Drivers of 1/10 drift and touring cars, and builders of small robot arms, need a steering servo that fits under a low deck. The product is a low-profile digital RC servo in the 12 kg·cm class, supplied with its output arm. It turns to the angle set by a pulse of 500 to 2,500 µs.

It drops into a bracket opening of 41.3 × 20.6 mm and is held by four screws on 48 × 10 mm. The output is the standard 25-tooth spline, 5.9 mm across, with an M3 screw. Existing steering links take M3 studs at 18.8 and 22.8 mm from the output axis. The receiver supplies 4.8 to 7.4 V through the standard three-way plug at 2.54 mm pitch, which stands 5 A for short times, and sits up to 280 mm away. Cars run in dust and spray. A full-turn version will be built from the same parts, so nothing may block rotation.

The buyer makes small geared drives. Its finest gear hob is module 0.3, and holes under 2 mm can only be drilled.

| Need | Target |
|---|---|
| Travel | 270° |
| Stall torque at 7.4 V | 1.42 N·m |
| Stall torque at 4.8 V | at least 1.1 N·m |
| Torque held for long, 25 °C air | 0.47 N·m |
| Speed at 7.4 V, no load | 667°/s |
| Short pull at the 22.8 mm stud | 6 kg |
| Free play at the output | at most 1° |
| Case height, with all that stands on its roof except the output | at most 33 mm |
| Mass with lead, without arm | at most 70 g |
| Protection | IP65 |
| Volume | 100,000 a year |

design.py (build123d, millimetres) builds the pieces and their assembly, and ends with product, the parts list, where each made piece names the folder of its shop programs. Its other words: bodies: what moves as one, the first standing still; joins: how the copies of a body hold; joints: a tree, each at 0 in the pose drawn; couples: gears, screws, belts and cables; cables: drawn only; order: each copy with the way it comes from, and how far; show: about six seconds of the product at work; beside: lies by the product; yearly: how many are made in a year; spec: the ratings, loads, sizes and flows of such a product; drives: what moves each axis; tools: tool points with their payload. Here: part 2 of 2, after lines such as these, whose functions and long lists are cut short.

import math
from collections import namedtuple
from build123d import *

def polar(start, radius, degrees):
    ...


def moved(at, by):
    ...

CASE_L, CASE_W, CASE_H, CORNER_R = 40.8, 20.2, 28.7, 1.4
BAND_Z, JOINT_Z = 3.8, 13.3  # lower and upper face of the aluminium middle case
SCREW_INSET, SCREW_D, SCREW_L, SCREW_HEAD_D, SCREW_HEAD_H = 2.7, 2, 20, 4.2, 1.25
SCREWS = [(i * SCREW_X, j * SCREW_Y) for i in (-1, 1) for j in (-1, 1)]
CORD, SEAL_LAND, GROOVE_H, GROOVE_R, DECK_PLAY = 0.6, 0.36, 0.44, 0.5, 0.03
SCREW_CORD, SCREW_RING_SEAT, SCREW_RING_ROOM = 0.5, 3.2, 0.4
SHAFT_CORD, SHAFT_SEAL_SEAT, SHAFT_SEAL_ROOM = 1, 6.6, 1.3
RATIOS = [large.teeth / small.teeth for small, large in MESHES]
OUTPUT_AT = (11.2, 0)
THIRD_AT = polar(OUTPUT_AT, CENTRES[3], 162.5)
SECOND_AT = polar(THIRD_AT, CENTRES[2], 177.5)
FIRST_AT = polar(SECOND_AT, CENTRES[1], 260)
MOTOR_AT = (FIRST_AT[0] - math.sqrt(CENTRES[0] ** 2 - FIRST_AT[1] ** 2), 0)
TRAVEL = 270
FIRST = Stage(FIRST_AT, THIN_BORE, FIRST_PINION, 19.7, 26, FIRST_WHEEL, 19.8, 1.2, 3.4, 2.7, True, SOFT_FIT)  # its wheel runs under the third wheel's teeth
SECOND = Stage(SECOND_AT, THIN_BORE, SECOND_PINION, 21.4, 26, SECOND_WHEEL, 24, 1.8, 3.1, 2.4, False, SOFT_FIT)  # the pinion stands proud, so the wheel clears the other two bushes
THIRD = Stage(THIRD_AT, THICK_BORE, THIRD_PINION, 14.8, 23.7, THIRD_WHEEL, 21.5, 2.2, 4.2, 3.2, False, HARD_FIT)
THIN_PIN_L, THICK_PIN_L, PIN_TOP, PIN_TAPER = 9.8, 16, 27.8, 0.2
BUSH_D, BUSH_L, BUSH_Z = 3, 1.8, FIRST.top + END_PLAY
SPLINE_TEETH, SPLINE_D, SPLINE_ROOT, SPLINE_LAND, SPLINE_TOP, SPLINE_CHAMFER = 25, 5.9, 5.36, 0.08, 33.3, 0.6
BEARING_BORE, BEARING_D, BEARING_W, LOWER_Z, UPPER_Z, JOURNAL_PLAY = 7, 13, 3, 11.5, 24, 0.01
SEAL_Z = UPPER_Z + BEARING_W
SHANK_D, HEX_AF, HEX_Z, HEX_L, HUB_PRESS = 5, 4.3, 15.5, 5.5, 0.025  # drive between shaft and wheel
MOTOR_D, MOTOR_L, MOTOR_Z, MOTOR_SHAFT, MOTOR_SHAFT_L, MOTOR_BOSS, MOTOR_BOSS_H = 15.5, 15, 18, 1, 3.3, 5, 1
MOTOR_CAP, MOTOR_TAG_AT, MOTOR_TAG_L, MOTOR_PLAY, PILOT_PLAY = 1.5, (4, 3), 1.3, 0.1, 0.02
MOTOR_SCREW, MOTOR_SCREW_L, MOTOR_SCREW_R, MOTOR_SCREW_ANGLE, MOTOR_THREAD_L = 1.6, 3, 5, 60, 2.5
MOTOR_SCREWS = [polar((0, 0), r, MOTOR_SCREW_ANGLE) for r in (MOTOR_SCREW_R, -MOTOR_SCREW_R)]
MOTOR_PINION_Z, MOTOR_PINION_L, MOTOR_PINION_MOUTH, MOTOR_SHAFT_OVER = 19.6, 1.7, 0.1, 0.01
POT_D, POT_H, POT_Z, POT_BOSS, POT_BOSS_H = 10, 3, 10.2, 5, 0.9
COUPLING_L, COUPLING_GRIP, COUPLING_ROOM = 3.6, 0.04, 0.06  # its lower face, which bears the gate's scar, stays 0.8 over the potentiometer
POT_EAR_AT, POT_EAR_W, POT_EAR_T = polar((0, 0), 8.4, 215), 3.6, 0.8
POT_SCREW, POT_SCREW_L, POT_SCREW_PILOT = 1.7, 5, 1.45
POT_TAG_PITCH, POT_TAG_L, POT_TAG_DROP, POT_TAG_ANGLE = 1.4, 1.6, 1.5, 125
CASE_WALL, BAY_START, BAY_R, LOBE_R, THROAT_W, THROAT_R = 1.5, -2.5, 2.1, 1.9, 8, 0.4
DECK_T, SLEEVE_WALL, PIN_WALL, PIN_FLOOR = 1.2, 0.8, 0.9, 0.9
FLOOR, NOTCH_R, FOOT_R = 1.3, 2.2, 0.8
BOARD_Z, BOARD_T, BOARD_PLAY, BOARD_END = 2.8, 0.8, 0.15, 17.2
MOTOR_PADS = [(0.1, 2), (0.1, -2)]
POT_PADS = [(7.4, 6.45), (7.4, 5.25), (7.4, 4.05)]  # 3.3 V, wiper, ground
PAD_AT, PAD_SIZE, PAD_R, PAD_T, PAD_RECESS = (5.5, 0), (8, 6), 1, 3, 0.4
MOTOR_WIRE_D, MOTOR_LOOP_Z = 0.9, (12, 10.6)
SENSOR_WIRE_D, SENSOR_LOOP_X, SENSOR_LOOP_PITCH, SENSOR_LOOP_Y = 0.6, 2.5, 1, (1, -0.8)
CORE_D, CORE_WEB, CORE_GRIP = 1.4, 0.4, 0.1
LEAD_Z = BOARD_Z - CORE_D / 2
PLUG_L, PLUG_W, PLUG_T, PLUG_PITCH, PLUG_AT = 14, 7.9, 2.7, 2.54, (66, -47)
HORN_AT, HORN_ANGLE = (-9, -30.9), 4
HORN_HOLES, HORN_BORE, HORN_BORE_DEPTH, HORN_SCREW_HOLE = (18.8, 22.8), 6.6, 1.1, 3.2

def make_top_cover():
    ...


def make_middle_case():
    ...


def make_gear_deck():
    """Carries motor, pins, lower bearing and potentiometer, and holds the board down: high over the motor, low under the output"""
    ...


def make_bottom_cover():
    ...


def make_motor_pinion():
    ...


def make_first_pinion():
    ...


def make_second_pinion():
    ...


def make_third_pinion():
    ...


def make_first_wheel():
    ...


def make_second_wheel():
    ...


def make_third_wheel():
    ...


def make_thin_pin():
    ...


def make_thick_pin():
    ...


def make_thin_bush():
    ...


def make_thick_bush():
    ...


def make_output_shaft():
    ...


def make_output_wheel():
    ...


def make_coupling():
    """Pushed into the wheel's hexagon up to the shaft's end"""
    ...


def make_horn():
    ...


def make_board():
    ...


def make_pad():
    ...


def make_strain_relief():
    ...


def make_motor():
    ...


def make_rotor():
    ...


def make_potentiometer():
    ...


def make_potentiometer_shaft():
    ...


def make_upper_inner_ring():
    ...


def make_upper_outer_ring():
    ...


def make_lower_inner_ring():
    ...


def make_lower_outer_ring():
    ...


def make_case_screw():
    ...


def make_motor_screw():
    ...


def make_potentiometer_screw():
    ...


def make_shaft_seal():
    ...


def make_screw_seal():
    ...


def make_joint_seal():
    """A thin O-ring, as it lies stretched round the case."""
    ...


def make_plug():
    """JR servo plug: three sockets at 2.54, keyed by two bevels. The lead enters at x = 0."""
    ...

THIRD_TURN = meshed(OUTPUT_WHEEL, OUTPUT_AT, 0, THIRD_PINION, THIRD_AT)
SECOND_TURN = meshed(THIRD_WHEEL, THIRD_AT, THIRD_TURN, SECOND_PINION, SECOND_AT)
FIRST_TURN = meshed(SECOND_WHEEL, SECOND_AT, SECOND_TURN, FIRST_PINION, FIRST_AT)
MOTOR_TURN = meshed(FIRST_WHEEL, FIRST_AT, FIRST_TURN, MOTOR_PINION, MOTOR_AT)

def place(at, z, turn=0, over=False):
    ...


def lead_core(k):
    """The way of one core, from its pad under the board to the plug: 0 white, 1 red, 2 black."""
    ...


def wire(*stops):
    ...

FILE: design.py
def motor_wire(k):
    """From a tag, up past the board's end and across to the far pad: 22 to 25 of wire, to solder it with the case open."""
    bend, up, down = 3 * MOTOR_WIRE_D, (0, 0, 1), (0, 0, -1)
    tag = Vector(MOTOR_AT[0] + MOTOR_TAG_AT[0], (2 * k - 1) * MOTOR_TAG_AT[1], MOTOR_Z - MOTOR_L - MOTOR_TAG_L + 0.2)
    rise, pad = Vector(BAY_START + 0.3, tag.Y, MOTOR_LOOP_Z[k] - bend), Vector(*MOTOR_PADS[k], MOTOR_LOOP_Z[k] - bend)
    return wire((tag, (1, 0, 0)), ((rise.X - bend, tag.Y, tag.Z), (1, 0, 0)), ((rise.X, tag.Y, tag.Z + bend), up), (rise, up),
                ((rise + pad) / 2 + Vector(0, 0, bend), pad - rise), (pad, down), ((pad.X, pad.Y, BOARD_Z + BOARD_T), down))


def sensor_wire(k):
    """From a tag, in a hairpin beside the potentiometer, to its pad: 19 to 28 of wire, to solder it with the case open."""
    bend, x, (near, far) = 3 * SENSOR_WIRE_D, SENSOR_LOOP_X + k * SENSOR_LOOP_PITCH, SENSOR_LOOP_Y
    tag = polar(polar(OUTPUT_AT, POT_D / 2 + POT_TAG_L - 0.4, POT_TAG_ANGLE), (k - 1) * POT_TAG_PITCH, POT_TAG_ANGLE + 90)
    high, low, pad = POT_Z - POT_TAG_DROP + SENSOR_WIRE_D, BOARD_Z + BOARD_T + bend, POT_PADS[k]
    approach = (Vector(pad) - Vector(x, near)).normalized()
    return wire(((*tag, high), (*polar((0, 0), 1, 150 + 20 * k), 0)), ((x, near, high), (0, -1, 0)), ((x, far, high), (0, -1, 0)),
                ((x, far - (high - low) / 2, (high + low) / 2), (0, 0, -1)), ((x, far, low), (0, 1, 0)),
                (Vector(*pad, low) - approach * bend, approach), ((*pad, low - bend), (0, 0, -1)))


if __name__ == "__main__":
    thin_pin, thin_bush, joint_seal = make_thin_pin(), make_thin_bush(), make_joint_seal()
    case_screw, screw_seal, motor_screw = make_case_screw(), make_screw_seal(), make_motor_screw()
    assembly = Compound(children=[
        Location() * make_middle_case(),  # Middle case-1
        Location() * make_top_cover(),  # Top cover-1
        Location() * make_bottom_cover(),  # Bottom cover-1
        Location() * make_gear_deck(),  # Gear deck-1
        place(MOTOR_AT, MOTOR_Z) * make_motor(),  # Motor-1
        place(MOTOR_AT, MOTOR_Z) * make_rotor(),  # Rotor-1
        place(MOTOR_AT, MOTOR_PINION_Z, MOTOR_TURN) * make_motor_pinion(),  # Motor pinion-1
        *[place(moved(MOTOR_AT, at), MOTOR_Z + DECK_T) * motor_screw for at in MOTOR_SCREWS],  # Motor screw
        place(FIRST_AT, FIRST.top, FIRST_TURN, over=True) * make_first_pinion(),  # First pinion-1
        place(FIRST_AT, FIRST.wheel_z, FIRST_TURN) * make_first_wheel(),  # First wheel-1
        place(SECOND_AT, SECOND.foot, SECOND_TURN) * make_second_pinion(),  # Second pinion-1
        place(SECOND_AT, SECOND.wheel_z, SECOND_TURN) * make_second_wheel(),  # Second wheel-1
        place(THIRD_AT, THIRD.foot, THIRD_TURN) * make_third_pinion(),  # Third pinion-1
        place(THIRD_AT, THIRD.wheel_z, THIRD_TURN) * make_third_wheel(),  # Third wheel-1
        *[place(at, PIN_TOP - THIN_PIN_L) * thin_pin for at in (FIRST_AT, SECOND_AT)],  # Thin pin
        place(THIRD_AT, PIN_TOP - THICK_PIN_L) * make_thick_pin(),  # Thick pin-1
        *[place(at, BUSH_Z) * thin_bush for at in (FIRST_AT, SECOND_AT)],  # Thin bush
        place(THIRD_AT, BUSH_Z) * make_thick_bush(),  # Thick bush-1
        place(OUTPUT_AT, HEX_Z) * make_output_shaft(),  # Output shaft-1
        place(OUTPUT_AT, LOWER_Z) * make_output_wheel(),  # Output wheel-1
        place(OUTPUT_AT, HEX_Z - COUPLING_L) * make_coupling(),  # Coupling-1
        place(OUTPUT_AT, UPPER_Z) * make_upper_inner_ring(),  # Upper inner ring-1
        place(OUTPUT_AT, UPPER_Z) * make_upper_outer_ring(),  # Upper outer ring-1
        place(OUTPUT_AT, LOWER_Z) * make_lower_inner_ring(),  # Lower inner ring-1
        place(OUTPUT_AT, LOWER_Z) * make_lower_outer_ring(),  # Lower outer ring-1
        place(OUTPUT_AT, SEAL_Z + SHAFT_SEAL_ROOM / 2) * make_shaft_seal(),  # Shaft seal-1
        place(OUTPUT_AT, POT_Z) * make_potentiometer(),  # Potentiometer-1
        place(OUTPUT_AT, POT_Z) * make_potentiometer_shaft(),  # Potentiometer shaft-1
        place(moved(OUTPUT_AT, POT_EAR_AT), POT_Z - POT_EAR_T, over=True) * make_potentiometer_screw(),  # Potentiometer screw-1
        place((0, 0), BOARD_Z) * make_board(),  # Board-1
        place(PAD_AT, (FLOOR - PAD_RECESS + BOARD_Z - PAD_T) / 2) * make_pad(),  # Foam pad-1
        place((CASE_L / 2, 0), LEAD_Z) * make_strain_relief(),  # Strain relief-1
        *[place((0, 0), z) * joint_seal for z in (JOINT_Z + GROOVE_H / 2, BAND_Z - GROOVE_H / 2)],  # Joint seal
        *[place(at, FLOOR + SCREW_RING_ROOM / 2) * screw_seal for at in SCREWS],  # Screw seal
        *[place(at, FLOOR, over=True) * case_screw for at in SCREWS],  # Case screw
        place(PLUG_AT, 0) * make_plug(),  # Plug-1
        place(HORN_AT, 0, HORN_ANGLE) * make_horn(),  # Horn-1
    ])


def made(folder, material, finish):
    return {"folder": folder, "material": material, "finish": finish}


def copies(name, count):
    return [f"{name}-{k + 1}" for k in range(count)]


def upright(name, moves, at, z):
    return {"name": name, "type": "hinge", "on": "frame", "moves": moves, "at": [*at, z], "axis": [0, 0, 1]}


def step(names, way=1, travel=25):
    return {"put": names, "from": [0, 0, way], "travel": travel}


def forming_thread(d, pitch, length):
    return [{"male": True, "d": d, "pitch": -pitch, "from": [0, 0, 0], "to": [0, 0, -length]}]


MOTOR_NAME = "brushed DC servo motor 15.5 x 15, NdFeB, 7.4 V, 23000 rpm, 1.85 ohm, stall 0.0103 N m at 3.6 A, knurled shaft 1"
POT_NAME = "servo potentiometer 5k linear, 330 deg track, no end stops, flatted shaft 3"
BEARING_NAME = "ball bearing MR137 7 x 13 x 3, open, greased"
BLACK, HARD_ANODISED = "#232426 plastic", "#8d939a aluminium"
GEAR_STEEL = "case-hardening steel 16MnCr5"

product = {
    "name": "Low-profile digital RC servo, 12 kg cm, 270 degrees",
    "yearly": 100000,
    "pieces": {
        "Top cover": made("top_cover", "PBT-GF30", BLACK),
        "Middle case": made("middle_case", "aluminium 6063-T6", "#c22f2c anodised aluminium"),
        "Bottom cover": made("bottom_cover", "PBT-GF30", BLACK),
        "Gear deck": made("gear_deck", "PBT-GF30", BLACK),
        "Motor pinion": made("motor_pinion", "brass C360", "brass"),
        "First wheel": made("first_wheel", "aluminium 7075-T6", HARD_ANODISED),
        "First pinion": made("first_pinion", "aluminium 7075-T6", HARD_ANODISED),
        "Second wheel": made("second_wheel", "brass C360", "brass"),
        "Second pinion": made("second_pinion", GEAR_STEEL, "steel"),
        "Third wheel": made("third_wheel", GEAR_STEEL, "steel"),
        "Third pinion": made("third_pinion", GEAR_STEEL, "steel"),
        "Output wheel": made("output_wheel", GEAR_STEEL, "steel"),
        "Coupling": made("coupling", "acetal (POM)", "white plastic"),
        "Output shaft": made("output_shaft", "stainless steel 304", "#8d939a steel"),
        "Thin pin": made("thin_pin", "bearing steel 100Cr6", "steel"),
        "Thick pin": made("thick_pin", "bearing steel 100Cr6", "steel"),
        "Thin bush": made("thin_bush", "brass C360", "brass"),
        "Thick bush": made("thick_bush", "brass C360", "brass"),
        "Board": made("board", "FR4", "green"),
        "Foam pad": made("foam_pad", "foam", "dark grey foam"),
        "Strain relief": made("strain_relief", "rubber NBR", "black rubber"),
        "Horn": made("horn", "aluminium 6061-T6", "#141518 anodised aluminium"),
        # The armature's mass is counted with the can, and the rotor is its shaft alone
        "Motor": {"bought": MOTOR_NAME, "material": "steel", "finish": "zinc steel", "grams": 14.5,
                  "threads": [{"male": False, "d": MOTOR_SCREW, "pitch": 0.35, "from": [*at, 0], "to": [*at, -MOTOR_THREAD_L]} for at in MOTOR_SCREWS]},
        "Rotor": {"bought": MOTOR_NAME, "material": "steel", "finish": "steel", "grams": 0.11},
        "Potentiometer": {"bought": POT_NAME, "material": "PBT-GF30", "finish": "#30343c plastic", "grams": 1.1},
        "Potentiometer shaft": {"bought": POT_NAME, "material": "brass", "finish": "brass", "grams": 0.4},
        "Upper inner ring": {"bought": BEARING_NAME, "material": "steel", "finish": "steel", "grams": 0.4},
        "Upper outer ring": {"bought": BEARING_NAME, "material": "steel", "finish": "steel", "grams": 1.1},
        "Lower inner ring": {"bought": BEARING_NAME, "material": "steel", "finish": "steel", "grams": 0.4},
        "Lower outer ring": {"bought": BEARING_NAME, "material": "steel", "finish": "steel", "grams": 1.1},
        "Case screw": {"bought": "thread-forming pan head screw for plastics 2 x 20, cross recess", "material": "steel", "finish": "blackened steel", "threads": forming_thread(SCREW_D, 0.7, SCREW_L)},
        "Potentiometer screw": {"bought": "thread-forming pan head screw for plastics 1.7 x 5, cross recess", "material": "steel", "finish": "zinc steel", "threads": forming_thread(POT_SCREW, 0.6, POT_SCREW_L)},
        "Motor screw": {"bought": "ISO7045 M1.6x3"},
        "Shaft seal": {"bought": "ORING 5x1", "material": "rubber NBR"},
        "Screw seal": {"bought": "ORING 2x0.5", "material": "rubber NBR"},
        "Joint seal": {"bought": "micro O-ring 35 x 0.6 NBR, cord within 0.03", "material": "rubber NBR", "finish": "black rubber"},
        "Plug": {"bought": "JR servo power and signal plug, 3 sockets at 2.54, 7.4 V, 5 A for short times", "material": "PA6", "finish": "black plastic", "grams": 0.6},
    },
    "bodies": {
        "frame": ["Middle case-1"],
        "output": ["Output shaft-1", "Output wheel-1", "Coupling-1", "Upper inner ring-1", "Lower inner ring-1", "Potentiometer shaft-1"],
        "third gear": ["Third pinion-1", "Third wheel-1"],
        "second gear": ["Second pinion-1", "Second wheel-1"],
        "first gear": ["First pinion-1", "First wheel-1"],
        "rotor": ["Rotor-1", "Motor pinion-1"],
    },
    "joins": [
        ["Motor pinion-1", "Rotor-1", "press"],
        *[[f"{name} wheel-1", f"{name} pinion-1", "press"] for name in ("First", "Second", "Third")],
        ["Output wheel-1", "Output shaft-1", "press"],
        ["Coupling-1", "Output wheel-1", "press"], ["Potentiometer shaft-1", "Coupling-1", "press"],
        ["Upper outer ring-1", "Top cover-1", "press"], ["Lower outer ring-1", "Gear deck-1", "press"],
        ["Motor-1", "Middle case-1", "glue"],
        *[[pin, "Gear deck-1", "press"] for pin in (*copies("Thin pin", 2), "Thick pin-1")],
        *[[bush, "Top cover-1", "overmould"] for bush in (*copies("Thin bush", 2), "Thick bush-1")],
    ],
    "joints": [
        {**upright("output", "output", OUTPUT_AT, UPPER_Z), "range": [-TRAVEL / 2, TRAVEL / 2]},
        upright("third gear", "third gear", THIRD_AT, THIRD.wheel_z),
        upright("second gear", "second gear", SECOND_AT, SECOND.wheel_z),
        upright("first gear", "first gear", FIRST_AT, FIRST.wheel_z),
        upright("rotor", "rotor", MOTOR_AT, MOTOR_Z),
    ],
    "couples": [
        {"follows": "third gear", "drive": "output", "ratio": -RATIOS[3], "between": ["Third pinion-1", "Output wheel-1"]},
        {"follows": "second gear", "drive": "third gear", "ratio": -RATIOS[2], "between": ["Second pinion-1", "Third wheel-1"]},
        {"follows": "first gear", "drive": "second gear", "ratio": -RATIOS[1], "between": ["First pinion-1", "Second wheel-1"]},
        {"follows": "rotor", "drive": "first gear", "ratio": -RATIOS[0], "between": ["Motor pinion-1", "First wheel-1"]},
    ],
    "drives": [{"joint": "output", "by": ["Motor-1", "Rotor-1"], "rated": 0.47, "peak": 1.42, "speed": 667, "brake": False}],
    # The point is where the horn's outer hole stands once it is fitted. 6 kg there is 1.34 N m, a short pull near stall; it carries 2.1 kg for long.
    "tools": [{"on": "Output shaft-1", "at": [OUTPUT_AT[0] + HORN_HOLES[1], OUTPUT_AT[1], SPLINE_TOP], "payload_kg": 6}],
    # Supply rail: 4.8 to 7.4 V, 3.6 A at stall, from the receiver by plug and 22 AWG red and black cores to J1.
    # Logic rail: 3.3 V, 10 mA, from regulator U2; it feeds controller U1, the potentiometer and thermistor R7.
    # Command: pulses of 0.5 to 2.5 ms by the white core to J1 and U1.
    # Motor: bridge Q1 to Q4 (5 A), by two 26 AWG wires from pads M1. Potentiometer: three 30 AWG wires from pads RV1, its wiper to U1.
    # Overload: U1 cuts the drive to the rated 1.2 A after 2 s of stall, and off while R7 reads over 80 C.
    # There is no brake or stop button: the receiver's switch is the stop.
    "cables": [
        *[{"d": CORE_D, "finish": colour, "through": lead_core(k)} for k, colour in enumerate(("white plastic", "#d93a36 plastic", "black plastic"))],
        *[{"d": MOTOR_WIRE_D, "finish": colour, "through": motor_wire(k)} for k, colour in enumerate(("red plastic", "black plastic"))],
        *[{"d": SENSOR_WIRE_D, "finish": colour, "through": sensor_wire(k)} for k, colour in enumerate(("red plastic", "yellow plastic", "black plastic"))],
    ],
    "order": [
        {"put": ["Middle case-1"]},
        {"group": "motor", "steps": [{"put": ["Motor-1", "Rotor-1"]}, step(["Motor pinion-1"], travel=5)]},
        {"group": "deck", "steps": [
            {"put": ["Gear deck-1"]}, step(["Lower inner ring-1", "Lower outer ring-1"], travel=10),
            step(["@motor"], -1), step(copies("Motor screw", 2), travel=8), step([*copies("Thin pin", 2), "Thick pin-1"], travel=12)]},
        step(["@deck"]),
        step(["Joint seal-1"], travel=18),  # stretched round the deck, in sight
        {"group": "output", "steps": [
            {"put": ["Output shaft-1"]}, step(["Shaft seal-1"], -1, 14), step(["Output wheel-1"], -1, 14), step(["Coupling-1"], -1, 6)]},
        step(["@output"]),
        {"group": "first gear", "steps": [{"put": ["First pinion-1"]}, step(["First wheel-1"], -1, 5)]},
        step(["@first gear"], travel=16),
        {"group": "third gear", "steps": [{"put": ["Third pinion-1"]}, step(["Third wheel-1"], travel=5)]},
        step(["@third gear"], travel=20),
        {"group": "second gear", "steps": [{"put": ["Second pinion-1"]}, step(["Second wheel-1"], travel=5)]},
        step(["@second gear"], travel=16),
        # The cover is moulded over its bushes, not put on them
        {"group": "top", "steps": [{"put": [*copies("Thin bush", 2), "Thick bush-1"]}, step(["Top cover-1"], travel=18), step(["Upper inner ring-1", "Upper outer ring-1"], -1, 14)]},
        step(["@top"]),
        # The potentiometer, its wires on, goes in from below: it is turned until its flats enter, then on until its pip drops in
        step(["Potentiometer-1", "Potentiometer shaft-1"], -1, 15),
        step(["Potentiometer screw-1"], -1, 12),
        # The board comes with the lead soldered on and the strain relief threaded on it. Its five other wires are soldered while the tray lies beside the case
        {"group": "bottom", "steps": [
            {"put": ["Bottom cover-1"]}, step(["Foam pad-1"], travel=8), step(["Board-1", "Strain relief-1"], travel=8), step(["Joint seal-2"], travel=8)]},
        step(["@bottom"], -1, 10),
        step(copies("Screw seal", 4), -1, 5),
        step(copies("Case screw", 4), -1),
        step(["Plug-1"], travel=10),
        step(["Horn-1"], travel=10),
    ],
    "show": [
        {"move": {"output": TRAVEL / 2}, "seconds": 1.2},
        {"move": {"output": -TRAVEL / 2}, "seconds": 2.2},
        {"move": {"output": 45}, "seconds": 1.2},
        {"move": {"output": -45}, "seconds": 0.8},
        {"move": {"output": 0}, "seconds": 0.6},
    ],
    "beside": ["Horn-1"],
    "spec": {"grams": 60, "size": [None, None, SPLINE_TOP], "volts": 7.4, "ip": 65,
             "loads": [{"joint": "output", "newton_metres": 1.42},
                       {"on": "Output shaft-1", "newtons": 76, "way": [0, 1, 0], "at": [*OUTPUT_AT, SPLINE_TOP]}]},  # the link's pull at the horn's inner hole
}
